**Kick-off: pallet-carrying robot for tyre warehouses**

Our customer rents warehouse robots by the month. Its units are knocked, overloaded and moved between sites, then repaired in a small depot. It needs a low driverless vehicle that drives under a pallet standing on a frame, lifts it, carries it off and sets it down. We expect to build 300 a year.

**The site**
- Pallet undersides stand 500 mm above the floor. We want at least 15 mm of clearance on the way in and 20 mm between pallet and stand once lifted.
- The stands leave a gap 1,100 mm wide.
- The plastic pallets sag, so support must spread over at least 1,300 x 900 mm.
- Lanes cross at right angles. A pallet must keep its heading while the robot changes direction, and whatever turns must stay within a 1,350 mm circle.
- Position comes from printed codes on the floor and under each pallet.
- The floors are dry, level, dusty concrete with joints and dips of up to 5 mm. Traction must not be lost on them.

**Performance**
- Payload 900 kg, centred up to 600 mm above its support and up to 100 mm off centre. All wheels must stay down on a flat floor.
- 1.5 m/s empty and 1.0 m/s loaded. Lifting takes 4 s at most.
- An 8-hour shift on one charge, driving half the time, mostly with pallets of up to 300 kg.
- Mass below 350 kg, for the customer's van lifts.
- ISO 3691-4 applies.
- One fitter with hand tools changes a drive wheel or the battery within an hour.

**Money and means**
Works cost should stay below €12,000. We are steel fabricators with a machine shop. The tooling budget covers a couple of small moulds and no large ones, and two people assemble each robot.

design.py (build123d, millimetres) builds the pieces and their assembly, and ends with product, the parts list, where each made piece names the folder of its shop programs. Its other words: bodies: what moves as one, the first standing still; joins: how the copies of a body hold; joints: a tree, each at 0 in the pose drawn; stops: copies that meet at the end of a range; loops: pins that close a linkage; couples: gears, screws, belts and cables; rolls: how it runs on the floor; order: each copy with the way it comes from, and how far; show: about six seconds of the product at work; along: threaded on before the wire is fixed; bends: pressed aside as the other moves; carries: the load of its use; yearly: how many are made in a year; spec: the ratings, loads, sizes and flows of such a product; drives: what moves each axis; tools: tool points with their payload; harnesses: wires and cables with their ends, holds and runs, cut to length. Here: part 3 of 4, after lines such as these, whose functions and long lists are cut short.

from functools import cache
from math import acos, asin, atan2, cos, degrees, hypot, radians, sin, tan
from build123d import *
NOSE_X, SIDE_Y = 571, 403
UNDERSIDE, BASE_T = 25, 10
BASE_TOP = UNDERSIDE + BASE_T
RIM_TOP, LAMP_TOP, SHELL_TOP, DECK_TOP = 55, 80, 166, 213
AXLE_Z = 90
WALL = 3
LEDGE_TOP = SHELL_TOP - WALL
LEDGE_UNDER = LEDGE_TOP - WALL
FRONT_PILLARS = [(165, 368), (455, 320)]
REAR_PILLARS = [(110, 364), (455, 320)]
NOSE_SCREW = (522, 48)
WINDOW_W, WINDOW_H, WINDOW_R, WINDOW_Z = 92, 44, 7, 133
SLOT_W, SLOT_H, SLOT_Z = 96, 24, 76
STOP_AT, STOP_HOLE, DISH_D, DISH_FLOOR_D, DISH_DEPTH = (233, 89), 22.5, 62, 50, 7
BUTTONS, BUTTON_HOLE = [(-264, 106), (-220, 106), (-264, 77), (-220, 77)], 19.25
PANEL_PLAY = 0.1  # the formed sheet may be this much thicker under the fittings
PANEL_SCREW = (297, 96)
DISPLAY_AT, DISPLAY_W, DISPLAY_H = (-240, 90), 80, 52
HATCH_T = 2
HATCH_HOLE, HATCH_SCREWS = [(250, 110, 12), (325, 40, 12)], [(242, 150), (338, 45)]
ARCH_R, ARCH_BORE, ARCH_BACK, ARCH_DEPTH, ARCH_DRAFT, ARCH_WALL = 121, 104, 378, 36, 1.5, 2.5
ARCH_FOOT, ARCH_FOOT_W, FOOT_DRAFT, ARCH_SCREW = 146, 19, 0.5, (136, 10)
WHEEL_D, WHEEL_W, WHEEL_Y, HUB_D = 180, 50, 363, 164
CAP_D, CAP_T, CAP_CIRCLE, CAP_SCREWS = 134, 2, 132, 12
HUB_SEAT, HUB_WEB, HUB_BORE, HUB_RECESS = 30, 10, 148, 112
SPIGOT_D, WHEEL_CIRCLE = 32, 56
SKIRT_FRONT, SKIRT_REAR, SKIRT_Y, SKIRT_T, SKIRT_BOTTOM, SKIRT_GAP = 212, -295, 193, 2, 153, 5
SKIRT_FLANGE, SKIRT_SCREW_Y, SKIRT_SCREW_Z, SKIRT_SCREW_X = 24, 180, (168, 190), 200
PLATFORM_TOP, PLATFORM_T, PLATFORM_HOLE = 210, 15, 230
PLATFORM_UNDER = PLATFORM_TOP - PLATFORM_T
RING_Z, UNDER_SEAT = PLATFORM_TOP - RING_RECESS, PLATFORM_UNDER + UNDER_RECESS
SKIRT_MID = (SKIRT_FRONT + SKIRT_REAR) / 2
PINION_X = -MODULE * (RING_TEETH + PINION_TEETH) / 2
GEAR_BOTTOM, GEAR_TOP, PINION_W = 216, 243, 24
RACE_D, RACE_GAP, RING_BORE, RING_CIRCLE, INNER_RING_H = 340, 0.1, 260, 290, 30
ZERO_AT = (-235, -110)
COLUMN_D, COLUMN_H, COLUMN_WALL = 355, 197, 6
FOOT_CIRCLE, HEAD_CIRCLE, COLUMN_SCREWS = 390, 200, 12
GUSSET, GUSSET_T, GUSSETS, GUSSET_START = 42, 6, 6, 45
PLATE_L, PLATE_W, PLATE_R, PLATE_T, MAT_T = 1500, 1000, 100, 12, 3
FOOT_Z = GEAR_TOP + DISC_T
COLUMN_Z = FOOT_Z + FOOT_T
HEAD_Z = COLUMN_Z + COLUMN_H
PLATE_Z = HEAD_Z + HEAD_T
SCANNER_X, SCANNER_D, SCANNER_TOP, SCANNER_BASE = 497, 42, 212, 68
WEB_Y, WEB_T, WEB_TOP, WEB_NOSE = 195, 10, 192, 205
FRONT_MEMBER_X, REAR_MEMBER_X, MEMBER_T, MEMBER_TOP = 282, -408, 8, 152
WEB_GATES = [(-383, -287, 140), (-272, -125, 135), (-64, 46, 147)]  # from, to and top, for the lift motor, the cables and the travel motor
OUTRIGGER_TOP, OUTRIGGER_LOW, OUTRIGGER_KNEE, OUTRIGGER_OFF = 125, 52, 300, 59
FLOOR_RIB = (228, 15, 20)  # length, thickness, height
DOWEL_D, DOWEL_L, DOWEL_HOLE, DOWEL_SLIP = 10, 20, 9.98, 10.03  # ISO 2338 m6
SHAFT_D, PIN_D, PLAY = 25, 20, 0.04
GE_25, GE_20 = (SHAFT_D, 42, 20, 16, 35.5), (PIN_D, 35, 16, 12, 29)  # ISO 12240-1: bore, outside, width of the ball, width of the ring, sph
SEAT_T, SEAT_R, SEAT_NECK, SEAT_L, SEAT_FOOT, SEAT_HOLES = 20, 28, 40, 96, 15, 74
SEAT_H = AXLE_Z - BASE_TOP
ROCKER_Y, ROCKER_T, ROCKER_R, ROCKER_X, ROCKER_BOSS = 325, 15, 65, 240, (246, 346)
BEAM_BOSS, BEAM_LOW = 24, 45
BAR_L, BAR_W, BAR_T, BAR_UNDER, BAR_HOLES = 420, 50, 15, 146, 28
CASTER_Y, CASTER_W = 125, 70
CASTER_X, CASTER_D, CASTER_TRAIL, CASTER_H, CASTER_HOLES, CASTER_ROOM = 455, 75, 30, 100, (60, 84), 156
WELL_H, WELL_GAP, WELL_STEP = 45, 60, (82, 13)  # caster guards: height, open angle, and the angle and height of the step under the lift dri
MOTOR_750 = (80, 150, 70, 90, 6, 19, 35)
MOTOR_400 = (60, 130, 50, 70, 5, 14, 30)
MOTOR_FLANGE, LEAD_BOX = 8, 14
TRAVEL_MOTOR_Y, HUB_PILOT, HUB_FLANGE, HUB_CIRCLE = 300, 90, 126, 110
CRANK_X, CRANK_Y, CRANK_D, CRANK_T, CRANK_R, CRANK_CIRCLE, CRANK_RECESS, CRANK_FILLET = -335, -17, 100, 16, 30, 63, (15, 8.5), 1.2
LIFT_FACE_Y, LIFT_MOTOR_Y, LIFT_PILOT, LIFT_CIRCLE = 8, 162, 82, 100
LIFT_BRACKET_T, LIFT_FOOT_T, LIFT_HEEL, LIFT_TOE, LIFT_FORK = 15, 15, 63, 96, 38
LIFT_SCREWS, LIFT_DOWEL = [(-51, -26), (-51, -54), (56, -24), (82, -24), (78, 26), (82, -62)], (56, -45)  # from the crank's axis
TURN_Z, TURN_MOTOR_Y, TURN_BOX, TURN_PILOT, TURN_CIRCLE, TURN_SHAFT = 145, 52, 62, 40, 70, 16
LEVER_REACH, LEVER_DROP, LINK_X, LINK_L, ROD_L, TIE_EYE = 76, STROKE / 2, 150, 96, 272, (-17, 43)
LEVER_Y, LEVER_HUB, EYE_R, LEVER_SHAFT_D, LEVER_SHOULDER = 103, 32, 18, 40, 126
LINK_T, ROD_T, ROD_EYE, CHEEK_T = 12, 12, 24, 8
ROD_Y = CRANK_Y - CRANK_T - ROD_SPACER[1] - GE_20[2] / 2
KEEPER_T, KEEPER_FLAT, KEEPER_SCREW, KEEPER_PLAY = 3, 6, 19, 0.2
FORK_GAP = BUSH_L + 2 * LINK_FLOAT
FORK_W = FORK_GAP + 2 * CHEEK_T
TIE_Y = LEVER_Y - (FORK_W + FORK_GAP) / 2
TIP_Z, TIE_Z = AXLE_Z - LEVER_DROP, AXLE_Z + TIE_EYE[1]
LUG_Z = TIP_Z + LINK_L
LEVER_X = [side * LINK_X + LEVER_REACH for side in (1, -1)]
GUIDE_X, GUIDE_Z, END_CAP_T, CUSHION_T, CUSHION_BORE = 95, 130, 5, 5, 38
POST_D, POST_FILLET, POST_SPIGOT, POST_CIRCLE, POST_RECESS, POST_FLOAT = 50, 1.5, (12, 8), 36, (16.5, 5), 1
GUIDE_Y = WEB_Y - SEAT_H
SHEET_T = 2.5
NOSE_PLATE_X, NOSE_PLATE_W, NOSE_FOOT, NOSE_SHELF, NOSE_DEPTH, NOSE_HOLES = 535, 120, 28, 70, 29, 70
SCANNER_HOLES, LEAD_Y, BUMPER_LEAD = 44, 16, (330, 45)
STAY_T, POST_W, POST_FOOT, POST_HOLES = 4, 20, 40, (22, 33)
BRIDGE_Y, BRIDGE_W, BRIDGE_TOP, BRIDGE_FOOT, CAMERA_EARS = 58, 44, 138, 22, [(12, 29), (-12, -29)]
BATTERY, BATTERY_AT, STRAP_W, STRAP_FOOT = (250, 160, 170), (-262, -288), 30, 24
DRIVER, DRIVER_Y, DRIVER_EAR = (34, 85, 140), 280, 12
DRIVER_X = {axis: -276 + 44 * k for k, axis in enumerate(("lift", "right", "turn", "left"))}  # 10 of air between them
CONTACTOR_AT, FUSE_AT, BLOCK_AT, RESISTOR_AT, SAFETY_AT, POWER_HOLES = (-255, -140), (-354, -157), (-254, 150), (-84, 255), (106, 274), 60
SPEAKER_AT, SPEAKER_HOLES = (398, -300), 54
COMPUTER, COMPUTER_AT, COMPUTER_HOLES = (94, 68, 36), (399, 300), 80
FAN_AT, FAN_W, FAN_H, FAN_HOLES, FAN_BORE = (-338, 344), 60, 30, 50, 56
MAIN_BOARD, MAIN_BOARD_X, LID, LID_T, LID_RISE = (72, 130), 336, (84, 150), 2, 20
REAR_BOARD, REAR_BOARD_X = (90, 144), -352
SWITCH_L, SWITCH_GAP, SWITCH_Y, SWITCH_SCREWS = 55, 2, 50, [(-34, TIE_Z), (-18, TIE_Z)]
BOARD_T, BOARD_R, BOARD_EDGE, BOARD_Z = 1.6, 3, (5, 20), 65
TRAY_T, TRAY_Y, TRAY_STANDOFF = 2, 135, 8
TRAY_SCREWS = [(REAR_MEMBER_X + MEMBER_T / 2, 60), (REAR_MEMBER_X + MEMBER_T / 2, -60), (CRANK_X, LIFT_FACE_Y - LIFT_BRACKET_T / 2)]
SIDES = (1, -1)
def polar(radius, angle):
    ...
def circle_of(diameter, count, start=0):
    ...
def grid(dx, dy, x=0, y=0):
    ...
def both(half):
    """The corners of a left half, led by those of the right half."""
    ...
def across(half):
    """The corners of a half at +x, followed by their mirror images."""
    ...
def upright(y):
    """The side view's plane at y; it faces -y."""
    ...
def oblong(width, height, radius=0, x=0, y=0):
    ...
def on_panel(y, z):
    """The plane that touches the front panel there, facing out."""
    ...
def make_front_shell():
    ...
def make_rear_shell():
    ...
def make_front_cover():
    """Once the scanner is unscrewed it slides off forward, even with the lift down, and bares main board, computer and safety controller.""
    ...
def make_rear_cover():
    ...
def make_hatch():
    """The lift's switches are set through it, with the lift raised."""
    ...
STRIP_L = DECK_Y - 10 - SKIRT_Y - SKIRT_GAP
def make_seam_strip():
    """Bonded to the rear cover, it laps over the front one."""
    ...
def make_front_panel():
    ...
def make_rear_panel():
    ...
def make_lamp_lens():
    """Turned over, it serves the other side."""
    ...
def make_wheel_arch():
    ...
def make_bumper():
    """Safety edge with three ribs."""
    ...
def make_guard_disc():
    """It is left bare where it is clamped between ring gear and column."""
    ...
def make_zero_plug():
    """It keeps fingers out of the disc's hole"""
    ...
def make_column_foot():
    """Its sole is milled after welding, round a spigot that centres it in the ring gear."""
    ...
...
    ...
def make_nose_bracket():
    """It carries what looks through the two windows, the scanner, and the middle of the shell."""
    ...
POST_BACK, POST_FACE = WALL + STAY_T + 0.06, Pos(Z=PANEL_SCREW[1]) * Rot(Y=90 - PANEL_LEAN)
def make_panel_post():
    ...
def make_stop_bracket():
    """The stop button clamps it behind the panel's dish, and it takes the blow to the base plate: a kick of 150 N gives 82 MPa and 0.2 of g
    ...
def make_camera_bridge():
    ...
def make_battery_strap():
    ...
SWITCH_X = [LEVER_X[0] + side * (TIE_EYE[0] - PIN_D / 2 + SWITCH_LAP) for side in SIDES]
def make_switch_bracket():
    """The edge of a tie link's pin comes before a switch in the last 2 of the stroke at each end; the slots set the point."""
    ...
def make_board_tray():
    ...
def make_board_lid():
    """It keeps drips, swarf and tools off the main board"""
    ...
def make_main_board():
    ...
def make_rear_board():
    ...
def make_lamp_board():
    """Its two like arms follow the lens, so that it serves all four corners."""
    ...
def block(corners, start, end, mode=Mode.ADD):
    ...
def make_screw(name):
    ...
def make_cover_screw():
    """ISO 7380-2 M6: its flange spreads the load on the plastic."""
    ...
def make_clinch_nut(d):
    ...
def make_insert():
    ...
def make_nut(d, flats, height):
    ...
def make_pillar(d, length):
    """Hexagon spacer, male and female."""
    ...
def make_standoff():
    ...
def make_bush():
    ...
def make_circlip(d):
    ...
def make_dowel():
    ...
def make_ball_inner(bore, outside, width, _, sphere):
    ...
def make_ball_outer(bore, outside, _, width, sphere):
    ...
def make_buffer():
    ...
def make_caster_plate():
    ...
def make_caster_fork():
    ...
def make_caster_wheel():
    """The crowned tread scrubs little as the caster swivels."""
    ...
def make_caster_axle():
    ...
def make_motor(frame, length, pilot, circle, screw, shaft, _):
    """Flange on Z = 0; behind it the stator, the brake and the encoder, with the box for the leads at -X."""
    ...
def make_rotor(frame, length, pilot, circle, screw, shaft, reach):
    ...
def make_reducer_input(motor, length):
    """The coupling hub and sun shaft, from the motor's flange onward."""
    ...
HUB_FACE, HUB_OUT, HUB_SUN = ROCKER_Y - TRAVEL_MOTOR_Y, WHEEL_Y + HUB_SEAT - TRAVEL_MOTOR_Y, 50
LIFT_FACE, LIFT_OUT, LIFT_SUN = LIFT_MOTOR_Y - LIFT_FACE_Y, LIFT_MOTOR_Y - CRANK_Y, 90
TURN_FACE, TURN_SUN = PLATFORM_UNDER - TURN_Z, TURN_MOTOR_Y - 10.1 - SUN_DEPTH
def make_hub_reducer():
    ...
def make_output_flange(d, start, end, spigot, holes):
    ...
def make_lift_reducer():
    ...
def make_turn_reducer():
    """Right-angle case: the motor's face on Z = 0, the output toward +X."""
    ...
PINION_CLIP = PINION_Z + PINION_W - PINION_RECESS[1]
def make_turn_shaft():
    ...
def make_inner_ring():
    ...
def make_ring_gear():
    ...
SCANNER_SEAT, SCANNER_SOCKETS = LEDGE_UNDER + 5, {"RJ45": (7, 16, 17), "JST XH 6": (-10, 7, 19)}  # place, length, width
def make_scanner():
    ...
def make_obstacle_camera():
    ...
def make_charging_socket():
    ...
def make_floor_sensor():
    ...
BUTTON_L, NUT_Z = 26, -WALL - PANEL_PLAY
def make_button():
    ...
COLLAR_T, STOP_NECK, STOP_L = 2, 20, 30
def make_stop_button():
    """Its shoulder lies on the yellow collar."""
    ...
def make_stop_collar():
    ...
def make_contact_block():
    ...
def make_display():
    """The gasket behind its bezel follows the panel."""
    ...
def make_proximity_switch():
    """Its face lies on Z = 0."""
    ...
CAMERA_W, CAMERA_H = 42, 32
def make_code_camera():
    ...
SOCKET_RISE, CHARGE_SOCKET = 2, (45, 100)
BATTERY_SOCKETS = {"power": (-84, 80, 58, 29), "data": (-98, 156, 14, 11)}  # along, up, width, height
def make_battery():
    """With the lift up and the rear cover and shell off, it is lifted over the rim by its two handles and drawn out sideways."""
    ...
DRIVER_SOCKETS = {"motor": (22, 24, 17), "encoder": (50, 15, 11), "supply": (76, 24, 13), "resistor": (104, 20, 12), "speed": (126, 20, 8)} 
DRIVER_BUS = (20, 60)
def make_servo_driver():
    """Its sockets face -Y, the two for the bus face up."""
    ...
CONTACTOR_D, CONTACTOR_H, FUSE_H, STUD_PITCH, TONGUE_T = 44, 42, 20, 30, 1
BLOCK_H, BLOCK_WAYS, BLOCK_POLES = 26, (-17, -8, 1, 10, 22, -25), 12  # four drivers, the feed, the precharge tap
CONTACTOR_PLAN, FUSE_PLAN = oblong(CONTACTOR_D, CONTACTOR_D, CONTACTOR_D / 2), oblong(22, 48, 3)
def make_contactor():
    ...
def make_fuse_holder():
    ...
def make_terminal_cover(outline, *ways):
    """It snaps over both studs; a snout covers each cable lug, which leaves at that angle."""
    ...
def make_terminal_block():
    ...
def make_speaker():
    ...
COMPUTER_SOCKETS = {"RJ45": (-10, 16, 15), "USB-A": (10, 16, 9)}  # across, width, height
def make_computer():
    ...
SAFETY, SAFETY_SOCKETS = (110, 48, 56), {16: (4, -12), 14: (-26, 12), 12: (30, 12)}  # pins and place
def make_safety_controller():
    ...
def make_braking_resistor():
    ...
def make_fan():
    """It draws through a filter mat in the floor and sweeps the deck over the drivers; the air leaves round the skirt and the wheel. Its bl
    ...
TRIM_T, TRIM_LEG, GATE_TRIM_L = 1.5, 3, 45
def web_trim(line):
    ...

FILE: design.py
def make_edge_trim():
    """It covers the slope of a web where the harnesses cross."""
    crest = REAR_MEMBER_X + 2 * (WEB_TOP - MEMBER_TOP)
    return web_trim([(REAR_MEMBER_X + 2 * TRIM_LEG, MEMBER_TOP + TRIM_LEG), (crest, WEB_TOP, 20), (crest + 16, WEB_TOP)])


def make_gate_trim():
    """It lines that corner of the left web's cable gate on which the lift driver's supply and the precharge tap lie."""
    x, top, r = gate(*WEB_GATES[1])[1]
    return web_trim([(x + GATE_TRIM_L, top), (x, top, r), (x, top - GATE_TRIM_L)])


MOUNT_H = 6


def make_tie_mount():
    """The cable lies along X, and the tie passes under the bridge."""
    with BuildPart() as mount:
        block(oblong(19, 19, 2), 0, 2)
        block(oblong(12, 6), 2, MOUNT_H)
        block(oblong(6, 6), 2, MOUNT_H - 1.5, Mode.SUBTRACT)
    return mount.part


# ---------------------------------------------------------------- where the copies stand (left before right, front before rear)


def outward(x, y, z, side):
    """A place on that side whose Z points away from the middle."""
    return Pos(x, side * y, z) * Rot(X=-90 * side)


def sideways(x, y, z, side, thickness):
    """The place of a plate drawn in side view, whose inner face is at y on that side."""
    return Pos(x, y + thickness if side > 0 else -y, z) * Rot(X=90)


def cheeks(x, y):
    """The places of the two plates of a lever whose middle is at y."""
    return [Pos(Y=y) * sideways(x, FORK_GAP / 2, AXLE_Z, side, CHEEK_T) for side in SIDES]


def pin_place(x, y, z, side, way):
    """A pin that goes from that side into the fork whose middle is at y; its X points that way, to its keeper's screw."""
    along, up = polar(1, way)
    return Plane((x, y + side * FORK_W / 2, z), x_dir=(along, 0, up), z_dir=(0, side, 0)).location


def crosswise(x):
    return Plane.YZ.offset(x).location


def each(places, points, z=0, turn=Location()):
    return [place * Pos(*point, z) * turn for place in places for point in points]


def at_height(points, z):
    return each([HERE], points, z)


HERE, OVER = Location(), Rot(X=180)
TRAVEL_MOTORS = [outward(0, TRAVEL_MOTOR_Y, AXLE_Z, side) for side in SIDES]
LIFT_MOTOR = Plane((CRANK_X, LIFT_MOTOR_Y, AXLE_Z), x_dir=(0, 0, -1), z_dir=(0, -1, 0)).location
TURN_MOTOR = Plane((PINION_X, TURN_MOTOR_Y, TURN_Z), x_dir=(0, 0, 1), z_dir=(0, -1, 0)).location
CRANK = Pos(CRANK_X, CRANK_Y, AXLE_Z) * Rot(X=90) * Rot(Z=CRANK_ANGLE)
WHEELS = [outward(0, WHEEL_Y, AXLE_Z, side) for side in SIDES]
CASTERS = at_height(grid(2 * CASTER_X, 2 * CASTER_Y), 0)
CASTER_AXLES = [caster * Pos(-CASTER_TRAIL, 0, CASTER_D / 2) * Rot(X=90) for caster in CASTERS]
SEATS = FLOOR_SEATS + GUIDE_SEATS
BEARINGS = each(SEATS, [(0, BEARING_Y)], SEAT_H, Rot(X=-90))
BEAM_PIVOT = Pos(-CASTER_X, 0, AXLE_Z) * Rot(Y=90)
ROCKER_PIVOTS = [outward(ROCKER_X, sum(ROCKER_BOSS) / 2, AXLE_Z, side) for side in SIDES]
CORNERS = [(x, side) for x in LEVER_X for side in SIDES]
BALLS = [Pos(x, ROD_Y, z) * Rot(X=90) for x, z in (CRANK_PIN, ROD_END)]
LINK_PINS = [pin_place(x - LEVER_REACH, side * LEVER_Y, z, side, way) for z, way in ((TIP_Z, KEEPER_WAYS[TIP]), (LUG_Z, 90)) for x, side in CORNERS]
ROD_PIN = pin_place(ROD_END[0], ROD_Y, ROD_END[1], 1, KEEPER_WAYS[DRIVE_EYE])
TIE_PINS = [pin_place(x + TIE_EYE[0], side * LEVER_Y, TIE_Z, side, KEEPER_WAYS[TIE_EYE]) for x, side in CORNERS]
PINS = [*LINK_PINS, ROD_PIN, *TIE_PINS]
BUFFER_BAR = Pos(-CASTER_X, 0, BAR_UNDER)
WELLS = [caster * Pos(Z=BASE_TOP) * Rot(Z=facing + WELL_GAP / 2) for caster, facing in zip(CASTERS, (10, -10, -90, 90))]
LID_Z = BOARD_Z + BOARD_T + LID_RISE
ARCHES = [end * upright(-ARCH_BACK).location for end in ENDS[::-1]]
WINDOWS = [end * crosswise(NOSE_PLATE_X) * Pos(0, z) for z in (WINDOW_Z, SLOT_Z) for end in ENDS]
STOPS = [end * on_panel(*STOP_AT).offset(PANEL_PLAY - DISH_DEPTH).location for end in ENDS]
KEYS = [on_panel(*spot).offset(PANEL_PLAY).location for spot in BUTTONS]
DISPLAY = ENDS[1] * on_panel(*DISPLAY_AT).offset(PANEL_PLAY).location
CAMERAS = [Pos(Z=BRIDGE_TOP), Pos(Z=BRIDGE_TOP - SHEET_T) * OVER]
SWITCH_FACE = LEVER_Y + FORK_W / 2 - TIE_PIN_L - SWITCH_GAP
SWITCHES = [outward(x, SWITCH_FACE, TIE_Z, -1) for x in SWITCH_X] + [Pos(*ZERO_AT, GEAR_TOP - SWITCH_GAP)]
SWITCH_SEATS = [(SWITCH_Y - SWITCH_FACE, SHEET_T)] * 2 + [(PLATFORM_TOP - PLATFORM_T / 2 - GEAR_TOP + SWITCH_GAP, PLATFORM_T)]
TRAY_TOP, REAR_BOARD_Z = MEMBER_TOP + TRAY_T, MEMBER_TOP + TRAY_STANDOFF
REAR_BOARD_HOLES = spots([Pos(REAR_BOARD_X, 0)], board_holes(REAR_BOARD))
ARCH_FOOT_TOP = RIM_TOP + WALL - (ARCH_SCREW[1] - 2) * tan(radians(FOOT_DRAFT))
TURN_CASE = TURN_MOTOR * Rot(Z=90)
STUDS = [(x, y + side * STUD_PITCH / 2, BASE_TOP + high) for (x, y), high in ((FUSE_AT, FUSE_H), (CONTACTOR_AT, CONTACTOR_H)) for side in SIDES]


def on_floor(x, y, heading):
    return "Base plate-1", Pos(x, y, BASE_TOP) * Rot(Z=heading)


def on_tray(x, side):
    return "Board tray-1", Pos(x, side * (TRAY_Y - 13), TRAY_TOP) * Rot(Z=90 * side)


def on_web(x, z, side, heading=0):
    return f"Web-{SIDES.index(side) + 1}", outward(x, WEB_Y + WEB_T, z, side) * Rot(Z=heading * side)

TIES = {
    "return": on_floor(-222, -15, 90), "feed": on_floor(-226, 60, 90),
    "right 1": on_floor(-196, -115, 90), "right 2": on_floor(-200, 10, 90), "right 3": on_floor(-208, 105, 95),
    **{axis: on_floor(DRIVER_X[axis] + 12 * (axis == "right"), WEB_Y + 2, 90) for axis in ("right", "turn", "left")},
    "charge 1": on_floor(-538, -82, -125), "charge 2": on_floor(-474, -221, -30),
    "floor 1": on_floor(-486, 219, 205), "floor 2": on_floor(-538, 82, 305),
    "rear left 3": on_floor(-405, 290, 90), "rear right 3": on_floor(-428, -280, -90),
    "nose": on_floor(440, 0, 0), "middle 1": on_floor(228, 10, 180), "middle 2": on_floor(125, 5, 180),
    "front left 1": on_floor(347, 135, 90), "front left 2": on_floor(379, 194, 33), "lamp 1": on_floor(317, 222, 95), "lamp 2": on_floor(322, 340, 80),
    "link 1": on_floor(476, 220, -10), "link 2": on_floor(538, 82, -125),
    "front right 1": on_floor(338, -135, -90), "front right 2": on_floor(413, -218, -33), "front right 3": on_floor(444, -276, -90),
    "bumper 1": on_floor(317, -222, -95), "bumper 2": on_floor(324, -338, -82),
    "rear left 1": on_tray(-382, 1), "trunk 1": on_tray(-350, 1), "bus 1": on_tray(-322, 1),
    "rear right 1": on_tray(-382, -1), "data": on_tray(-355, -1), "coil": on_tray(-328, -1),
    "bus 2": on_web(-298, 180, 1), "rear left 2": on_web(-397, 120, 1, 90), "rear right 2": on_web(-398, 120, -1, 90),
    **{f"trunk {k}": on_web(x, z, 1) for k, (x, z) in enumerate(((-190, 162), (-110, 162), (-30, 162), (95, 162), (190, 146), (280, 141)), 2)},
}

PLACES = {
    "Web": [sideways(0, WEB_Y, 0, side, WEB_T) for side in SIDES],
    "Rim": ENDS,
    "Pivot seat": SEATS,
    "Outrigger": [Pos(ROCKER_X + way * OUTRIGGER_OFF, 0) * end * crosswise(-MEMBER_T / 2) for end in ENDS for way in SIDES],
    "Caster guard": WELLS[:2] + WELLS[3:],
    "Frame dowel": at_height(BASE_DOWELS, UNDERSIDE) + [seat * Pos(Z=-WEB_T) for seat in GUIDE_SEATS],
    "Pivot bearing outer": BEARINGS[:-2],
    "Pivot bearing inner": BEARINGS[:-2],
    "Guide bearing outer": BEARINGS[-2:],
    "Guide bearing inner": BEARINGS[-2:],
    "Wheel buffer": at_height(WHEEL_BUFFERS, BASE_TOP),
    "Caster buffer": at_height(LEG_BUFFERS, BASE_TOP) + each([BUFFER_BAR], BEAM_BUFFERS, 0, OVER),
    "Rocker boss": [outward(ROCKER_X, ROCKER_BOSS[0] + END_PLAY / 2, AXLE_Z, side) for side in SIDES],
    "Rocker shaft": ROCKER_PIVOTS,
    "Shaft ring": [pivot * turn * Pos(Z=span) for pivot, span in zip([*ROCKER_PIVOTS, BEAM_PIVOT], (ROCKER_SPAN, ROCKER_SPAN, BEAM_SPAN)) for turn in (OVER, HERE)],
    "Caster pad": [caster * Pos(Z=CASTER_H) for caster in CASTERS],
    "Caster plate": CASTERS,
    "Caster fork": CASTERS,
    "Caster axle": CASTER_AXLES,
    "Caster wheel": [axle * turn for axle in CASTER_AXLES for turn in (HERE, OVER)],
    "Servo motor": [*TRAVEL_MOTORS, LIFT_MOTOR],
    "Servo rotor": [*TRAVEL_MOTORS, LIFT_MOTOR],
    "Hub reducer": TRAVEL_MOTORS,
    "Hub reducer input": TRAVEL_MOTORS,
    "Hub reducer output": TRAVEL_MOTORS,
    "Wheel hub": WHEELS,
    "Tyre": WHEELS,
    "Hub cap": [wheel * Pos(Z=WHEEL_W) for wheel in WHEELS],
    "Lever shaft": [outward(x, 0, AXLE_Z, 1) for x in LEVER_X],
    "Lift lever": [place for x, side in CORNERS for place in cheeks(x, side * LEVER_Y)[::-side]],
    "Drive cheek": cheeks(LEVER_X[1], ROD_Y),
    "Lift link": [pin * Pos(Z=-(FORK_W + LINK_T) / 2) * Rot(Z=180) for pin in LINK_PINS[4:]],
    "Tie link": [outward(LEVER_X[1] + TIE_EYE[0], TIE_Y - LINK_T / 2, TIE_Z, side) for side in SIDES],
    "Link pin": [*LINK_PINS, ROD_PIN],
    "Tie pin": TIE_PINS,
    "Pin keeper": PINS,
    "Pin ring": [pin * OVER * Pos(Z=TIE_GRIP) for pin in TIE_PINS] + [CRANK * Pos(CRANK_R, 0, CRANK_GRIP + END_PLAY)],
    "Link bush": [pin * Pos(Z=(LINK_T - FORK_W) / 2 - inward) * OVER for pins, inward in ((LINK_PINS, 0), (TIE_PINS, LEVER_Y - TIE_Y)) for pin in pins],  # pressed home on their flanges
    "Rod bearing outer": BALLS,
    "Rod bearing inner": BALLS,
    "Guide post": at_height(POSTS, POST_BOTTOM),
    "End cap": [Pos(GUIDE_X, side * GUIDE_Y, POST_BOTTOM) * OVER for side in SIDES],
    "Cushion": [Pos(GUIDE_X, side * GUIDE_Y, POST_BOTTOM + z) for z in (POST_RUN - CUSHION_T, 0) for side in SIDES],
    "Platform lug": [Pos(x - LEVER_REACH, side * (LEVER_Y - FORK_W / 2), LUG_Z) * Rot(Z=90 + 90 * side) * Rot(X=90) for x, side in CORNERS],
    "Side skirt": [Pos(SKIRT_MID, 0) * end for end in ENDS],
    "End skirt": [Pos(SKIRT_MID, 0) * end * crosswise(SKIRT_HALF - SKIRT_T) for end in ENDS],
    "Ring dowel": at_height(RING_DOWELS, RING_Z - DOWEL_L / 2),
    "Gusset": [Rot(Z=GUSSET_START + 360 * k / GUSSETS) * Pos(COLUMN_D / 2, way * GUSSET_T / 2, z) * Rot(X=90 * way)
        for way, z in ((1, COLUMN_Z), (-1, HEAD_Z)) for k in range(GUSSETS)],
    "Shell pillar": at_height(SHELL_PILLARS, BASE_TOP),
    "Deck pillar": at_height(DECK_PILLARS, BASE_TOP),
    "Arch pillar": at_height(ARCH_PILLARS, BASE_TOP),
    "Board pillar": at_height(BOARD_PILLARS, BASE_TOP),
    "Lid pillar": at_height(MAIN_BOARD_HOLES, BOARD_Z + BOARD_T),
    "Tray standoff": at_height(REAR_BOARD_HOLES, MEMBER_TOP),
    "Wheel arch": ARCHES,
    "Seam strip": [Pos(0, side * (SKIRT_Y + SKIRT_GAP + STRIP_L / 2), DECK_TOP) for side in SIDES],
    "Lamp lens": [end * turn for end in ENDS for turn in (Pos(Z=LAMP_TOP) * OVER, Pos(Z=RIM_TOP))],
    "Lamp board": LAMP_BOARDS,
    "Bumper": ENDS,
    "Nose bracket": ENDS,
    "Panel post": PANEL_POSTS,
    "Stop bracket": STOP_BRACKETS,
    "Floor sensor": WINDOWS[2:],
    "Button": KEYS[1:],
    "Button nut": [on_panel(*spot).offset(NUT_Z).location * OVER for spot in BUTTONS],
    "Stop collar": STOPS,
    "Stop button": [stop * Pos(Z=COLLAR_T) for stop in STOPS],
    "Contact block": [stop * Pos(Z=-WALL - PANEL_PLAY - STAY_T) for stop in STOPS],
    "Code camera": CAMERAS,
    "Proximity switch": SWITCHES,
    "Switch nut": [switch * Pos(Z=middle) * turn * Pos(Z=thickness / 2) for switch, (middle, thickness) in zip(SWITCHES, SWITCH_SEATS) for turn in (HERE, OVER)],
    "Servo driver": DRIVERS,
    "Edge trim": [Pos(Y=side * (WEB_Y + WEB_T / 2)) for side in SIDES],
    "Gate trim": [Pos(Y=WEB_Y + WEB_T / 2)],
    "Hatch insert": at_height(both(HATCH_SCREWS), DECK_TOP),
    "Nose nut": each(ENDS, both([NOSE_SCREW]), LEDGE_UNDER - SHEET_T, OVER),
    "Scanner nut": each([HERE], grid(SCANNER_HOLES, SCANNER_HOLES, SCANNER_X), LEDGE_UNDER - SHEET_T, OVER),
    "Panel nut": [post * POST_FACE * Pos(Z=-POST_BACK) * OVER for post in PANEL_POSTS],
    "Camera nut": each(CAMERAS, CAMERA_EARS, -SHEET_T, OVER),
    "Bracket nut": each([crosswise(FRONT_MEMBER_X)], SWITCH_SCREWS, -SHEET_T, OVER),
    "Skirt nut": [Pos(SKIRT_MID, 0) * end * Pos(side * (SKIRT_HALF - 2 * SKIRT_T), SKIRT_SCREW_Y, z) * Rot(Y=-90 * side) for end in ENDS for side in SIDES for z in SKIRT_SCREW_Z],
    "Stud nut": [Pos(*stud) * Pos(Z=TONGUE_T) for stud in STUDS],
    "Cover screw": at_height(half_turn(both(REAR_PILLARS[:1])),
        LEDGE_TOP) + at_height(both([*FRONT_PILLARS, NOSE_SCREW]) + half_turn(both([REAR_PILLARS[1], NOSE_SCREW])), SHELL_TOP) + at_height(DECK_PILLARS, DECK_TOP),
    "Tie mount": [place for _, place in TIES.values()],
}

SCREWS = {  # class 10.9, set with medium thread locker; those that bear on plastic or on a board are only snugged
    "Seat screw": ("ISO4762 M10x25", each(SEATS, SEAT_SCREWS, SEAT_FOOT)),
    "Caster screw": ("ISO4762 M8x16", each(CASTERS, grid(*CASTER_HOLES), CASTER_H - 6, OVER)),
    "Reducer screw": ("ISO4762 M8x20", each(TRAVEL_MOTORS, circle_of(HUB_CIRCLE, 8, 22.5), HUB_FACE - 10, OVER)),
    "Motor screw": ("ISO4762 M6x20", each(PLACES["Servo motor"], circle_of(MOTOR_750[3], 4, 45), -MOTOR_FLANGE, OVER)),
    "Wheel screw": ("ISO4762 M8x20", each(WHEELS, circle_of(WHEEL_CIRCLE, 6), HUB_SEAT + HUB_WEB)),
    "Cap screw": ("ISO7380 M4x8", each(WHEELS, circle_of(CAP_CIRCLE, CAP_SCREWS), WHEEL_W + CAP_T)),
    "Lift reducer screw": ("ISO4762 M8x30", each([LIFT_MOTOR], circle_of(LIFT_CIRCLE, 8, 22.5), LIFT_FACE + LIFT_BRACKET_T)),
    "Drive screw": ("ISO4762 M10x25", each([LIFT_FOOT], LIFT_SCREWS, LIFT_FOOT_T)),
    "Crank screw": ("ISO4762 M8x20", each([CRANK], CRANK_SCREWS, CRANK_T - CRANK_RECESS[1])),
    "Keeper screw": ("ISO7380 M6x10", each(PINS, [(KEEPER_SCREW, 0)], KEEPER_T)),
    "Bar screw": ("ISO10642 M5x25", each([BUFFER_BAR], BAR_SCREWS, BAR_T)),
    "End cap screw": ("ISO7380 M8x16", [cap * Pos(Z=END_CAP_T) for cap in PLACES["End cap"]]),
    "Post screw": ("ISO7380 M8x20", at_height(POST_BOLTS, RING_Z - POST_RECESS[1])),
    "Lug screw": ("ISO7380 M10x20", at_height(LUG_BOLTS, PLATFORM_TOP - LUG_RECESS[1])),
    "Turn reducer screw": ("ISO7380 M6x25", at_height(TURN_SCREWS, PLATFORM_TOP)),
    "Turn motor screw": ("ISO4762 M5x20", each([TURN_MOTOR], circle_of(MOTOR_400[3], 4, 45), -MOTOR_FLANGE, OVER)),
    "Skirt screw": ("ISO7380 M4x8", [outward(x, SKIRT_Y, PLATFORM_TOP - PLATFORM_T / 2, side) for side in SIDES
        for x in SKIRT_SCREWS_X] + each(PLACES["End skirt"], across([(SKIRT_SCREW_Y, z) for z in SKIRT_SCREW_Z]), SKIRT_T) + at_height(LIP_SCREWS, PLATFORM_TOP + SKIRT_T)),
    "Ring screw": ("ISO4762 M8x40", at_height(RING_SCREWS, RING_Z + INNER_RING_H)),
    "Column screw": ("ISO4762 M8x25", at_height(circle_of(FOOT_CIRCLE, COLUMN_SCREWS), COLUMN_Z)),
    "Plate screw": ("ISO10642 M10x25", at_height(circle_of(HEAD_CIRCLE, COLUMN_SCREWS), PLATE_Z + PLATE_T)),
    "Hatch screw": ("ISO7380 M3x6", at_height(both(HATCH_SCREWS), DECK_TOP + HATCH_T)),
    "Arch screw": ("ISO7380 M5x10", at_height(ARCH_PILLARS, ARCH_FOOT_TOP)),
    "Bracket screw": ("ISO4762 M5x10", at_height(spots(ENDS, NOSE_FOOT_SCREWS) + BRIDGE_SCREWS + spots([Pos(*BATTERY_AT)], STRAP_SCREWS), BASE_TOP + SHEET_T)),
    "Switch screw": ("ISO4762 M5x14", each([crosswise(FRONT_MEMBER_X)], SWITCH_SCREWS, MEMBER_T)),
    "Post foot screw": ("ISO4762 M4x12", at_height(spots(PANEL_POSTS, POST_SCREWS), BASE_TOP + STAY_T)),
    "Stop foot screw": ("ISO4762 M6x14", at_height(spots(STOP_BRACKETS, STOP_SCREWS), BASE_TOP + STAY_T)),
    "Unit screw": ("ISO4762 M4x10", at_height(UNIT_SCREWS, BASE_TOP + SHEET_T)),
    "Fan screw": ("ISO4762 M4x40", at_height(FAN_SCREWS, BASE_TOP + FAN_H)),
    "Tray screw": ("ISO7380 M4x10", at_height(TRAY_SCREWS, TRAY_TOP)),
    "Camera screw": ("ISO4762 M4x8", each(CAMERAS, CAMERA_EARS, SHEET_T)),
    "Sensor screw": ("ISO4762 M4x8", each(WINDOWS, across([(NOSE_HOLES / 2, 0)]), -SHEET_T, OVER)),
    "Scanner screw": ("ISO4762 M4x10", at_height(grid(SCANNER_HOLES, SCANNER_HOLES, SCANNER_X), SCANNER_SEAT)),
    "Panel screw": ("ISO7380 M4x10", [end * on_panel(*spot).offset(PANEL_PLAY).location for end in ENDS for spot in across([PANEL_SCREW])]),
    "Board screw": ("ISO7380 M3x6", at_height(MAIN_BOARD_HOLES, LID_Z + LID_T) + each(LAMP_BOARDS, LAMP_HOLES, BOARD_T) + at_height(REAR_BOARD_HOLES, REAR_BOARD_Z + BOARD_T)),
}
PLACES |= {name: places for name, (_, places) in SCREWS.items()}


def copies(name, piece=None):
    piece = piece or make_screw(SCREWS[name][0])
    return [place * piece for place in PLACES[name]]


if __name__ == "__main__":
    assembly = Compound(children=[
        Pos(Z=UNDERSIDE) * make_base_plate(),  # Base plate-1
        *copies("Rim", make_rim()),  # Rim
        *copies("Web", make_web()),  # Web
        *copies("Caster guard", make_caster_guard()),  # Caster guard
        WELLS[2] * make_stepped_guard(),  # Stepped guard-1
        crosswise(FRONT_MEMBER_X) * make_front_member(),  # Front member-1
        crosswise(REAR_MEMBER_X) * make_rear_member(),  # Rear member-1
        *copies("Pivot seat", make_pivot_seat()),  # Pivot seat
        *copies("Outrigger", make_outrigger()),  # Outrigger
        crosswise(LEVER_X[1] - FLOOR_RIB[1] / 2) * make_floor_rib(),  # Floor rib-1
        *copies("Frame dowel", make_dowel()),  # Frame dowel
        *copies("Pivot bearing outer", make_ball_outer(*GE_25)),  # Pivot bearing outer
        *copies("Pivot bearing inner", make_ball_inner(*GE_25)),  # Pivot bearing inner
        *copies("Guide bearing outer", make_ball_outer(*GE_25)),  # Guide bearing outer
        *copies("Guide bearing inner", make_ball_inner(*GE_25)),  # Guide bearing inner
        *copies("Wheel buffer", make_buffer()),  # Wheel buffer
        *copies("Caster buffer", make_buffer()),  # Caster buffer
        BUFFER_BAR * make_buffer_bar(),  # Buffer bar-1
        HERE * make_left_rocker(),  # Left rocker-1
        HERE * make_right_rocker(),  # Right rocker-1
        *copies("Rocker boss", make_rocker_boss()),  # Rocker boss
        *copies("Rocker shaft", make_rocker_shaft()),  # Rocker shaft
        crosswise(-CASTER_X - ROCKER_T / 2) * make_caster_beam(),  # Caster beam-1
        BEAM_PIVOT * Pos(Z=(END_PLAY - BEAM_BOSS) / 2) * make_beam_boss(),  # Beam boss-1
        BEAM_PIVOT * make_beam_shaft(),  # Beam shaft-1
        *copies("Shaft ring", make_circlip(SHAFT_D)),  # Shaft ring
        *copies("Caster pad", make_caster_pad()),  # Caster pad
        *copies("Caster plate", make_caster_plate()),  # Caster plate
        *copies("Caster fork", make_caster_fork()),  # Caster fork
        *copies("Caster axle", make_caster_axle()),  # Caster axle
        *copies("Caster wheel", make_caster_wheel()),  # Caster wheel
        *copies("Servo motor", make_motor(*MOTOR_750)),  # Servo motor
        *copies("Servo rotor", make_rotor(*MOTOR_750)),  # Servo rotor
        *copies("Hub reducer", make_hub_reducer()),  # Hub reducer
        *copies("Hub reducer input", make_reducer_input(MOTOR_750, HUB_SUN)),  # Hub reducer input
        *copies("Hub reducer output", make_output_flange(72, HUB_SUN, HUB_OUT, SPIGOT_D, circle_of(WHEEL_CIRCLE, 6))),  # Hub reducer output
        *copies("Wheel hub", make_wheel_hub()),  # Wheel hub
        *copies("Tyre", make_tyre()),  # Tyre
        *copies("Hub cap", make_hub_cap()),  # Hub cap
        LIFT_FOOT * make_drive_foot(),  # Drive foot-1
        LIFT_FOOT * make_drive_heel(),  # Drive heel-1
        Pos(CRANK_X, LIFT_FACE_Y, AXLE_Z) * Rot(X=90) * make_drive_bracket(),  # Drive bracket-1
        LIFT_MOTOR * make_lift_reducer(),  # Lift reducer-1
        LIFT_MOTOR * make_reducer_input(MOTOR_750, LIFT_SUN),  # Lift reducer input-1
        CRANK * Pos(Z=-LIFT_OUT) * make_output_flange(76, LIFT_SUN, LIFT_OUT, SHAFT_D, CRANK_SCREWS),  # Lift reducer output-1
        CRANK * make_crank(),  # Crank-1
        BALLS[0] * Rot(Z=ROD_ANGLE) * Pos(Z=-ROD_T / 2) * make_connecting_rod(),  # Connecting rod-1
        *copies("Rod bearing outer", make_ball_outer(*GE_20)),  # Rod bearing outer
        *copies("Rod bearing inner", make_ball_inner(*GE_20)),  # Rod bearing inner
        BALLS[0] * Pos(Z=GE_20[2] / 2) * make_rod_washer(),  # Rod washer-1
        CRANK * Pos(CRANK_R, 0, CRANK_T) * make_rod_spacer(),  # Rod spacer-1
        *copies("Lever shaft", make_lever_shaft()),  # Lever shaft
        *copies("Lift lever", make_lift_lever()),  # Lift lever
        *copies("Drive cheek", make_drive_cheek()),  # Drive cheek
        *copies("Lift link", make_lift_link()),  # Lift link
        *copies("Tie link", make_tie_link()),  # Tie link
        *copies("Link bush", make_bush()),  # Link bush
        *copies("Link pin", make_link_pin()),  # Link pin
        *copies("Tie pin", make_tie_pin()),  # Tie pin
        *copies("Pin keeper", make_pin_keeper()),  # Pin keeper
        *copies("Pin ring", make_circlip(PIN_D)),  # Pin ring
        *copies("Guide post", make_guide_post()),  # Guide post
        *copies("End cap", make_end_cap()),  # End cap
        *copies("Cushion", make_cushion()),  # Cushion
        Pos(Z=PLATFORM_UNDER) * make_platform(),  # Platform-1
        Pos(PINION_X, 0, PLATFORM_TOP) * make_pinion_guard(),  # Pinion guard-1
        Pos(Z=RING_Z) * make_camera_window(),  # Camera window-1
        *copies("Platform lug", make_platform_lug()),  # Platform lug
        *copies("Side skirt", make_side_skirt()),  # Side skirt
        *copies("End skirt", make_end_skirt()),  # End skirt
        TURN_CASE * make_motor(*MOTOR_400),  # Turn motor-1
        TURN_MOTOR * make_rotor(*MOTOR_400),  # Turn rotor-1
        TURN_MOTOR * make_turn_reducer(),  # Turn reducer-1
        TURN_MOTOR * make_reducer_input(MOTOR_400, TURN_SUN),  # Turn reducer input-1
        Pos(PINION_X, 0) * make_turn_shaft(),  # Turn reducer output-1
        Pos(PINION_X, 0, PINION_Z) * make_pinion(),  # Pinion-1
        Pos(PINION_X, 0, PINION_CLIP) * make_circlip(TURN_SHAFT),  # Pinion ring-1
        HERE * make_inner_ring(),  # Slewing ring-1
        HERE * make_ring_gear(),  # Ring gear-1
        *copies("Ring dowel", make_dowel()),  # Ring dowel
        Pos(Z=GEAR_TOP) * make_guard_disc(),  # Guard disc-1
        Pos(*ZERO_AT, GEAR_TOP) * make_zero_plug(),  # Zero plug-1
        Pos(Z=FOOT_Z) * make_column_foot(),  # Column foot-1
        Pos(Z=COLUMN_Z) * make_column(),  # Column-1
        Pos(Z=HEAD_Z) * make_column_head(),  # Column head-1
        *copies("Gusset", make_gusset()),  # Gusset
        Pos(Z=PLATE_Z) * make_load_plate(),  # Load plate-1
        Pos(Z=PLATE_Z + PLATE_T) * make_mat(),  # Mat-1
        HERE * make_front_shell(),  # Front shell-1
        ENDS[1] * make_rear_shell(),  # Rear shell-1
        HERE * make_front_cover(),  # Front cover-1
        ENDS[1] * make_rear_cover(),  # Rear cover-1
        HERE * make_front_panel(),  # Front panel-1
        ENDS[1] * make_rear_panel(),  # Rear panel-1
        Pos(Z=DECK_TOP) * make_hatch(),  # Hatch-1
        *copies("Seam strip", make_seam_strip()),  # Seam strip

        *copies("Wheel arch", make_wheel_arch()),  # Wheel arch
        *copies("Lamp lens", make_lamp_lens()),  # Lamp lens
        *copies("Bumper", make_bumper()),  # Bumper
        *copies("Shell pillar", make_pillar(6, LEDGE_UNDER - BASE_TOP)),  # Shell pillar
        *copies("Deck pillar", make_pillar(6, DECK_TOP - WALL - BASE_TOP)),  # Deck pillar
        *copies("Arch pillar", make_pillar(5, RIM_TOP - BASE_TOP)),  # Arch pillar
        *copies("Board pillar", make_pillar(3, BOARD_Z - BASE_TOP)),  # Board pillar
        *copies("Nose bracket", make_nose_bracket()),  # Nose bracket
        *copies("Panel post", make_panel_post()),  # Panel post
        *copies("Stop bracket", make_stop_bracket()),  # Stop bracket
        Pos(SCANNER_X, 0) * make_scanner(),  # Scanner-1
        WINDOWS[0] * make_obstacle_camera(),  # Obstacle camera-1
        WINDOWS[1] * make_charging_socket(),  # Charging socket-1
        *copies("Floor sensor", make_floor_sensor()),  # Floor sensor
        KEYS[0] * make_button(),  # Power button-1
        *copies("Button", make_button()),  # Button
        *copies("Button nut", make_nut(19, 22, 3)),  # Button nut
        *copies("Stop collar", make_stop_collar()),  # Stop collar
        *copies("Stop button", make_stop_button()),  # Stop button
        *copies("Contact block", make_contact_block()),  # Contact block
        DISPLAY * make_display(),  # Display-1
        HERE * make_camera_bridge(),  # Camera bridge-1
        *copies("Code camera", make_code_camera()),  # Code camera
        HERE * make_switch_bracket(),  # Switch bracket-1
        *copies("Proximity switch", make_proximity_switch()),  # Proximity switch
        *copies("Switch nut", make_nut(12, 17, 4)),  # Switch nut
        Pos(*BATTERY_AT, BASE_TOP) * make_battery(),  # Battery-1
        Pos(*BATTERY_AT) * make_battery_strap(),  # Battery strap-1
        *copies("Servo driver", make_servo_driver()),  # Servo driver
        POWER_PARTS[0] * make_contactor(),  # Contactor-1
        POWER_PARTS[1] * make_fuse_holder(),  # Main fuse-1
        POWER_PARTS[0] * Pos(Z=CONTACTOR_H) * make_terminal_cover(CONTACTOR_PLAN, 90, 180),  # Contactor cover-1
        POWER_PARTS[1] * Pos(Z=FUSE_H) * make_terminal_cover(FUSE_PLAN, 90, 0),  # Fuse cover-1
        *copies("Stud nut", make_nut(5, 8, 4.7)),  # Stud nut
        POWER_PARTS[2] * make_terminal_block(),  # Terminal block-1
        POWER_PARTS[3] * make_braking_resistor(),  # Braking resistor-1
        POWER_PARTS[4] * make_safety_controller(),  # Safety controller-1
        COMPUTER_PLACE * make_computer(),  # Computer-1
        Pos(*FAN_AT, BASE_TOP) * make_fan(),  # Fan-1
        Pos(*SPEAKER_AT, BASE_TOP) * make_speaker(),  # Speaker-1
        Pos(Z=MEMBER_TOP) * make_board_tray(),  # Board tray-1
        *copies("Tray standoff", make_standoff()),  # Tray standoff
        Pos(MAIN_BOARD_X, 0, BOARD_Z) * make_main_board(),  # Main board-1
        *copies("Lid pillar", make_pillar(3, LID_RISE)),  # Lid pillar
        Pos(MAIN_BOARD_X, 0, LID_Z) * make_board_lid(),  # Board lid-1
        Pos(REAR_BOARD_X, 0, REAR_BOARD_Z) * make_rear_board(),  # Rear board-1
        *copies("Lamp board", make_lamp_board()),  # Lamp board
        *copies("Tie mount", make_tie_mount()),  # Tie mount
        *copies("Edge trim", make_edge_trim()),  # Edge trim
        *copies("Gate trim", make_gate_trim()),  # Gate trim
        *copies("Nose nut", make_clinch_nut(6)),  # Nose nut
        *copies("Bracket nut", make_clinch_nut(5)),  # Bracket nut
        *copies("Scanner nut", make_clinch_nut(4)),  # Scanner nut
        *copies("Panel nut", make_clinch_nut(4)),  # Panel nut
        *copies("Camera nut", make_clinch_nut(4)),  # Camera nut
        *copies("Skirt nut", make_clinch_nut(4)),  # Skirt nut
        *copies("Hatch insert", make_insert()),  # Hatch insert
        *copies("Hatch screw"),  # Hatch screw
        *copies("Seat screw"),  # Seat screw
        *copies("Caster screw"),  # Caster screw
        *copies("Reducer screw"),  # Reducer screw
        *copies("Motor screw"),  # Motor screw
        *copies("Wheel screw"),  # Wheel screw
        *copies("Cap screw"),  # Cap screw
        *copies("Lift reducer screw"),  # Lift reducer screw
        *copies("Drive screw"),  # Drive screw
        *copies("Crank screw"),  # Crank screw
        *copies("Keeper screw"),  # Keeper screw
        *copies("Bar screw"),  # Bar screw
        *copies("End cap screw"),  # End cap screw
        *copies("Post screw"),  # Post screw
        *copies("Lug screw"),  # Lug screw
        *copies("Turn reducer screw"),  # Turn reducer screw
        *copies("Turn motor screw"),  # Turn motor screw
        *copies("Skirt screw"),  # Skirt screw
        *copies("Ring screw"),  # Ring screw
        *copies("Column screw"),  # Column screw
        *copies("Plate screw"),  # Plate screw
        *copies("Cover screw", make_cover_screw()),  # Cover screw
        *copies("Arch screw"),  # Arch screw
        *copies("Bracket screw"),  # Bracket screw
        *copies("Switch screw"),  # Switch screw
        *copies("Post foot screw"),  # Post foot screw
        *copies("Stop foot screw"),  # Stop foot screw
        *copies("Unit screw"),  # Unit screw
        *copies("Fan screw"),  # Fan screw
        *copies("Tray screw"),  # Tray screw
        *copies("Camera screw"),  # Camera screw
        *copies("Sensor screw"),  # Sensor screw
        *copies("Scanner screw"),  # Scanner screw
        *copies("Panel screw"),  # Panel screw
        *copies("Board screw"),  # Board screw
    ])


# ---------------------------------------------------------------- wiring
#
# 48 V, 65 A (125 A at a hard start): battery > 80 A fuse > contactor > terminal block, with a 30 A breaker for each of the four servo drivers.
# The rear board precharges the drivers through 47 ohm and the block's 3 A tap, and lets the contactor close only when DRIVES has risen. The left driver's chopper
# puts into the braking resistor what a full pack refuses. The dock charges through the pack's own fused port, 25 A, which is dead until it is docked.
# 48 V, 5 A: the battery's auxiliary output > rear board, with two 24 V converters of 5 A. One gives +24V for the controls (2 A, fuse 3 A), which runs in 0.25 mm2 or more.
# The other gives +24VD for the drivers' logic and encoders (4 x 0.3 A, fuse 2 A) and +24VB for the brakes (4 x 0.5 A, fuse 3 A), each on its own contact and return.
# Every 0.14 mm2 supply core (2.5 A) has a branch fuse: +24VC 1.5 A for the computer, +24VS 1 A for the main board's sensors, +24VR 0.5 A for the rear board's.
# Each controller board makes its own 5 V, 1 A and 3.3 V, 0.3 A.
# Left, right, lift and turn motor, each with its brake and encoder: its own servo driver, by the harnesses of its name. CAN joins drivers, boards, battery and computer.
# Stop circuit: both stop buttons (two channels each), both bumpers and the scanner's CLEAR and READY go to the safety controller; the boards only pass them on, in plain copper.
# Any of them drops RUN at once, and the motors brake on their ramp; 1.4 s later STO1, STO2 and SAFE (the contactor's coil) drop, and the brakes close. No processor can hold them up.
# It restarts only if MIRROR shows that the contactor has opened: by itself 2 s after the field has cleared, but after a button, a bumper or overspeed only on the RESET key.
# It listens to both wheels' encoders (Trunk), so it knows speed and direction; DOWN, UP and ZERO give it the lift and the turntable, and DOCK is the main board's request.
# From these it sets the scanner's field by FIELD1 and FIELD2, and stops the robot if it runs faster than that field allows:
#   lift down:                   1.5 m/s, ramp 1.5 m/s2, field 1.4 m
#   lift up:                     1.0 m/s, ramp 0.8 m/s2, 0.5 m/s2 in curves, field 1.4 m
#   slow, or the plate turned:   0.5 m/s, field 0.8 m and wider
#   DOCK, at a stand:            0.3 m/s, field 0.45 m and as narrow as the body
#   backward:                    0.1 m/s, which the rear bumper's 13 of give takes up
# At a standstill with the torque off, holding the RELEASE key makes it give LEFT_FREE and RIGHT_FREE, which open the wheels' brakes, and the robot can be pushed by its column.
# They run in the wheels' speed cables alone: nothing is plugged into that socket of the lift's and the turntable's drivers, whose brakes stay shut.
# Computer: scanner by Ethernet, obstacle camera by USB (Vision). Main board: scanner, floor sensor (Nose); stop, lamp, computer (Front left);
# keys, lamp, speaker, bumper (Front right); code cameras, lift switches (Middle). The power button wakes the battery.
# Rear board: display, floor sensor, lamp, bumper, fan (Rear left); stop, lamp (Rear right); contactor and the turntable's zero switch (Coil).
# The main board and the last driver end the CAN bus with 120 ohm. Each cable's screen goes to GND at its plug; the drain wires aren't listed

X, Y, Z = [1, 0, 0], [0, 1, 0], [0, 0, 1]
BACK, RIGHT, DOWNWARD = [-1, 0, 0], [0, -1, 0], [0, 0, -1]
RAIL, CAN, LAMP = ["+24V", "GND"], ["CANH", "CANL"], ["+24V", "LAMP"]
COMPUTER_RAIL, SENSOR_RAIL, REAR_RAIL = ["+24VC", "GND"], ["+24VS", "GND"], ["+24VR", "GND"]
FRONT_STOP, REAR_STOP = ["TEST1", "STOP1", "TEST2", "STOP2"], ["TEST1", "STOP3", "TEST2", "STOP4"]
FRONT_EDGE, REAR_EDGE, FIELDS = ["EDGE1_A", "EDGE1_B"], ["EDGE2_A", "EDGE2_B"], ["CLEAR", "READY", "FIELD1", "FIELD2"]
ENABLES = ["RUN", "STO1", "STO2"]
CODE_BUS, DRIVE_BUS = [*SENSOR_RAIL, "CODE_A", "CODE_B"], ["+24VD", "GND", "+24VB", "GND", *CAN, *ENABLES]
TRUNK = [*RAIL, *CAN, "WAKE", "GND"]
FRONT_SAFETY = [*FRONT_STOP, *FRONT_EDGE, *FIELDS, "RESET", "RELEASE", "DOWN", "UP", "DOCK", "GND"]
REAR_SAFETY = [*RAIL, *REAR_STOP, *REAR_EDGE, *ENABLES, "ZERO", "SAFE", "MIRROR"]
SPEEDS = {hand: [f"{hand.upper()}_{net}" for net in ("DATA_P", "DATA_N", "CLOCK_P", "CLOCK_N", "FREE")] + ["GND"] for hand in ("right", "left")}
SOCKETS = {
    "Main board": {
        "J1": [*TRUNK, *FRONT_SAFETY],
        "J2": [*SENSOR_RAIL, *FIELDS, *SENSOR_RAIL, "FLOOR", "GND", "GND", "GND"],
        "J3": [*FRONT_STOP, *LAMP, *COMPUTER_RAIL, *CAN],
        "J4": ["WAKE", "GND", "KEY", "GND", "+24V", "RESET", "+24V", "RELEASE", *LAMP, "SPK_P", "SPK_N", *FRONT_EDGE],
        "J5": [*CODE_BUS, *CODE_BUS, *SENSOR_RAIL, "DOWN", *SENSOR_RAIL, "UP", "GND", "GND"],
    },
    "Rear board": {
        "J1": ["+48V", "GND", *CAN, "WAKE", "GND"],
        "J2": [*TRUNK, *REAR_SAFETY],
        "J3": ["+5V", "GND", "SHOW_TX", "SHOW_RX", *REAR_RAIL, "FLOOR", *LAMP, *REAR_EDGE, *RAIL, "GND"],
        "J4": [*DRIVE_BUS, "DRIVES"],
        "J5": [*REAR_STOP, *LAMP],
        "J6": ["SAFE", "COIL", "+24V", "MIRROR", *REAR_RAIL, "ZERO"],
    },
}
COLOURS = {"+48V": "red", "+24V": "red", "+24VD": "red", "+24VB": "brown", "DRIVES": "red", "+5V": "orange", "GND": "black", "CANH": "yellow", "CANL": "green", "LAMP": "green"}
AMPS = {"+48V": 3.2, "+24VD": 1.2, "+24VB": 2, "+24V": 0.3}
CORES = ["white", "brown", "green", "yellow", "grey", "pink", "blue", "red", "black", "violet", "grey-pink", "red-blue", "white-green", "brown-green", "white-yellow",
    "yellow-brown"]  # DIN 47100
SENSOR_CABLE, DATA_CABLE, EDGE_CABLE = ("3x0.14 robot cable", 3.5), ("4x0.14 screened cable", 4.4), ("2x0.25 cable", 4.2)
ENCODER_CABLE, TRUNK_CABLE = ("6x0.14 screened robot cable", 5), ("6x0.34 screened cable", 6.3)
SIGNAL_CABLE, FRONT_CABLE, REAR_CABLE = ("6x0.14 screened cable", 5), ("16x0.25 cable", 8.3), ("14x0.25 cable", 7.9)
ENCODER = ["+5V", "GND", "DATA_P", "DATA_N", "CLOCK_P", "CLOCK_N"]


def listed(vector):
    return [round(v, 4) for v in vector]


def terminal(copy, by, place, at, out, row=None, **words):
    """An end on a bought unit, given in that unit's coordinates."""
    way = lambda v: listed((place * Pos(*v)).position - place.position)
    return {"on": copy, "by": by, "at": listed((place * Pos(*at)).position), "out": way(out), **({"row": way(row)} if row else {}), **words}


def tied(bundles):
    """The holds of those names, for bundles so thick."""
    hold = lambda name, place, d: {"tie": f"Tie mount-{list(TIES).index(name) + 1}", "at": listed((place * Pos(Z=MOUNT_H + d / 2)).position), "along": listed(Plane(place).x_dir)}
    return {name: hold(name, TIES[name][1], d) for name, d in bundles.items()}


def cable(kind, start, end, nets, first=1, amps=0.2):
    cores = [[net, str(first + k), str(k + 1), CORES[k], amps if net.startswith(("+24V", "GND")) else 0.2] for k, net in enumerate(nets)]
    return {"kind": kind[0], "d": kind[1], "from": start, "to": end, "cores": cores}


def strands(start, end, nets, first=1):
    load = lambda k: AMPS.get(nets[k - (nets[k] == "GND")], 0.2)
    return [[net, f"{start}.{first + k}", f"{end}.{k + 1}", f"AWG22 {COLOURS.get(net, 'blue')}", load(k)] for k, net in enumerate(nets)]


def harness(name, after, ends, runs, bundles=None, wires=(), cables=()):
    return {"name": name, "after": after, "ends": ends, "holds": tied(bundles or {}), "runs": runs, "wires": list(wires), "cables": list(cables)}


def loom(name, step, board, ref, units, bundles, runs, **plug):
    """One plug on a board, whose pins go to the units in turn: each with its end, its number of pins, and its cable if it has one."""
    ends, wires, cables, first = {"plug": {"board": f"{board}-1", "ref": ref, **plug}}, [], [], 1
    for unit, (end, count, *kind) in units.items():
        ends[unit], nets = end, SOCKETS[board][ref][first - 1 : first - 1 + count]
        if kind:
            cables.append(cable(kind[0], "plug", unit, nets, first, *kind[1:]))
        else:
            wires += strands("plug", unit, nets, first)
        first += count
    return harness(name, step, ends, runs, bundles, wires, cables)


def covered(cover, *via):
    return {"via": list(via), "cover": cover}


def at_driver(axis, socket):
    k = list(DRIVER_X).index(axis)
    if socket in DRIVER_BUS:
        return terminal(f"Servo driver-{k + 1}", f"JST XH {len(DRIVE_BUS)}", DRIVERS[k], (0, socket, DRIVER[2] + 1), Z, X, keyed="both bus sockets are wired alike")
    return terminal(f"Servo driver-{k + 1}", {"motor": "Mega-Fit 2x3", "encoder": "Micro-Fit 2x3", "supply": "XT90", "resistor": "XT60", "speed": "JST XH 6"}[socket],
        DRIVERS[k], (0, -1, DRIVER_SOCKETS[socket][0]), RIGHT, X)


def at_battery(by, socket):
    x, z, *_ = BATTERY_SOCKETS[socket]
    return terminal("Battery-1", by, Pos(*BATTERY_AT, BASE_TOP), (x, BATTERY[1] / 2 + SOCKET_RISE, z), Y, X)


def at_block(way):
    return terminal("Terminal block-1", "ferrule", POWER_PARTS[2], (BLOCK_WAYS[way], 0, BLOCK_H), Z, Y, pitch=BLOCK_POLES)


def at_stud(k, out):
    return terminal(("Main fuse-1", "Contactor-1")[k // 2], "ring M5", HERE, STUDS[k], out, Z)


def at_window(copy, k):
    return terminal(copy, ("USB-C", "lead", "JST XH 3", "JST XH 3")[k], WINDOWS[k], (LEAD_Y if k < 2 else -LEAD_Y, 0, -SOCKET_RISE), DOWNWARD, X)


def at_scanner(by):
    return terminal("Scanner-1", by, HERE, (SCANNER_X + SCANNER_SOCKETS[by][0], 0, LEDGE_UNDER - SOCKET_RISE), DOWNWARD, Y)


def at_computer(by):
    return terminal("Computer-1", by, COMPUTER_PLACE, (COMPUTER[0] / 2 + 1, COMPUTER_SOCKETS[by][0], COMPUTER[2] / 3), X, Y)


def at_safety(nets):
    return terminal("Safety controller-1", f"pluggable 3.81 {len(nets)}", POWER_PARTS[4], (*SAFETY_SOCKETS[len(nets)], SAFETY[2] + 1), Z, X)


def at_stop(k):
    return terminal(f"Contact block-{k}", "ferrule", PLACES["Contact block"][k - 1], (0, 0, -STOP_L), DOWNWARD, Y, pitch=6), 4


def at_key(copy, k):
    return terminal(copy, "solder", KEYS[k], (0, 0, -BUTTON_L), DOWNWARD, X, pitch=6), 2


def at_lamp(k):
    return {"board": f"Lamp board-{k}", "ref": "J1"}, 2


def at_bumper(k):
    return terminal(f"Bumper-{k}", "lead", ENDS[k - 1], (BUMPER_LEAD[0], -SIDE_Y, BUMPER_LEAD[1]), Y), 2, EDGE_CABLE


def at_switch(k):
    return terminal(f"Proximity switch-{k}", "lead", SWITCHES[k - 1], (0, 0, -SWITCH_L), DOWNWARD), 3, SENSOR_CABLE


def at_camera(k):
    return terminal(f"Code camera-{k}", "lead", CAMERAS[k - 1], (CAMERA_W / 2, 0, CAMERA_H / 2), X), 4, DATA_CABLE


def motor_leads(axis, copy, place, motor, ahead):
    """The leads leave the motor's box sideways, or ahead toward the flange."""
    frame, length, *_ = motor
    points = [((-frame - LEAD_BOX) / 2, 7 * side, 44 - length) if ahead else (-frame / 2 - LEAD_BOX, 0, 25 - length + 8 * side) for side in SIDES]
    power, encoder = (terminal(copy, "lead", place, point, Z if ahead else BACK) for point in points)
    return {"power": power, "stage": at_driver(axis, "motor")}, {"encoder": encoder, "feedback": at_driver(axis, "encoder")}


def phases(size, amps):
    rows = [(net, size, colour, amps) for net, colour in zip("UVW", ("brown", "black", "grey"))] + [("BRAKE_P", 1.5, "white", 0.5), ("BRAKE_N", 1.5, "blue", 0.5)]
    return [[net, f"power.{k}", f"stage.{k}", f"{mm2} mm2 silicone {colour}", load] for k, (net, mm2, colour, load) in enumerate(rows, 1)]


def pair(start, end, plus, amps, size="AWG12", minus="GND"):
    return [[net, f"{start}.{k}", f"{end}.{k}", f"{size} silicone {colour}", amps] for k, net, colour in ((1, minus, "black"), (2, plus, "red"))]


FEEDBACK = [cable(ENCODER_CABLE, "encoder", "feedback", ENCODER)]


def motor_harness(axis, after, leads, wires, bundles, runs):
    return harness(f"{axis.title()} motor", after, leads[0] | leads[1], [*runs, covered("braid", axis, 73, "stage"), [axis, 90, "feedback"]], bundles, wires, FEEDBACK)


LIFT_LEADS = motor_leads("lift", "Servo motor-3", LIFT_MOTOR, MOTOR_750, True)
ON_FLOOR, ALL_IN = "Tie mount-1", "Bumper-2"
HARNESSES = [
    harness(
        "Battery lead", ON_FLOOR, {"pack": at_battery("SB175", "power") | {"after": "Battery-1"}, "fuse": at_stud(0, Y), "contactor": at_stud(2, Y), "block": at_block(4)},
        [["pack", 130, [-350, -118, 112], [-354, -92, 85], "fuse"],
            ["pack", 240, [-325, -122, 105], [-285, -100, 65], [-245, -92, 48], [-223, -60, 45], "return", 78, "feed", 135, [-231, 120, 96], "block"], ["contactor", 120, [-232, -70, 72], "return"]],
        {"return": 15.2, "feed": 15.2},
        [["BATTERY", "pack.1", "fuse.1", "16 mm2 silicone red", 65], ["GND", "pack.2", "block.1", "16 mm2 silicone black", 65],
            ["DRIVES", "contactor.1", "block.2", "16 mm2 silicone red", 65]],
    ),
    harness("Fuse link", ON_FLOOR, {"fuse": at_stud(1, X), "contactor": at_stud(3, BACK)}, [["fuse", 86, "contactor"]],
        wires=[["FUSED", "fuse.1", "contactor.1", "16 mm2 silicone red", 65]]),
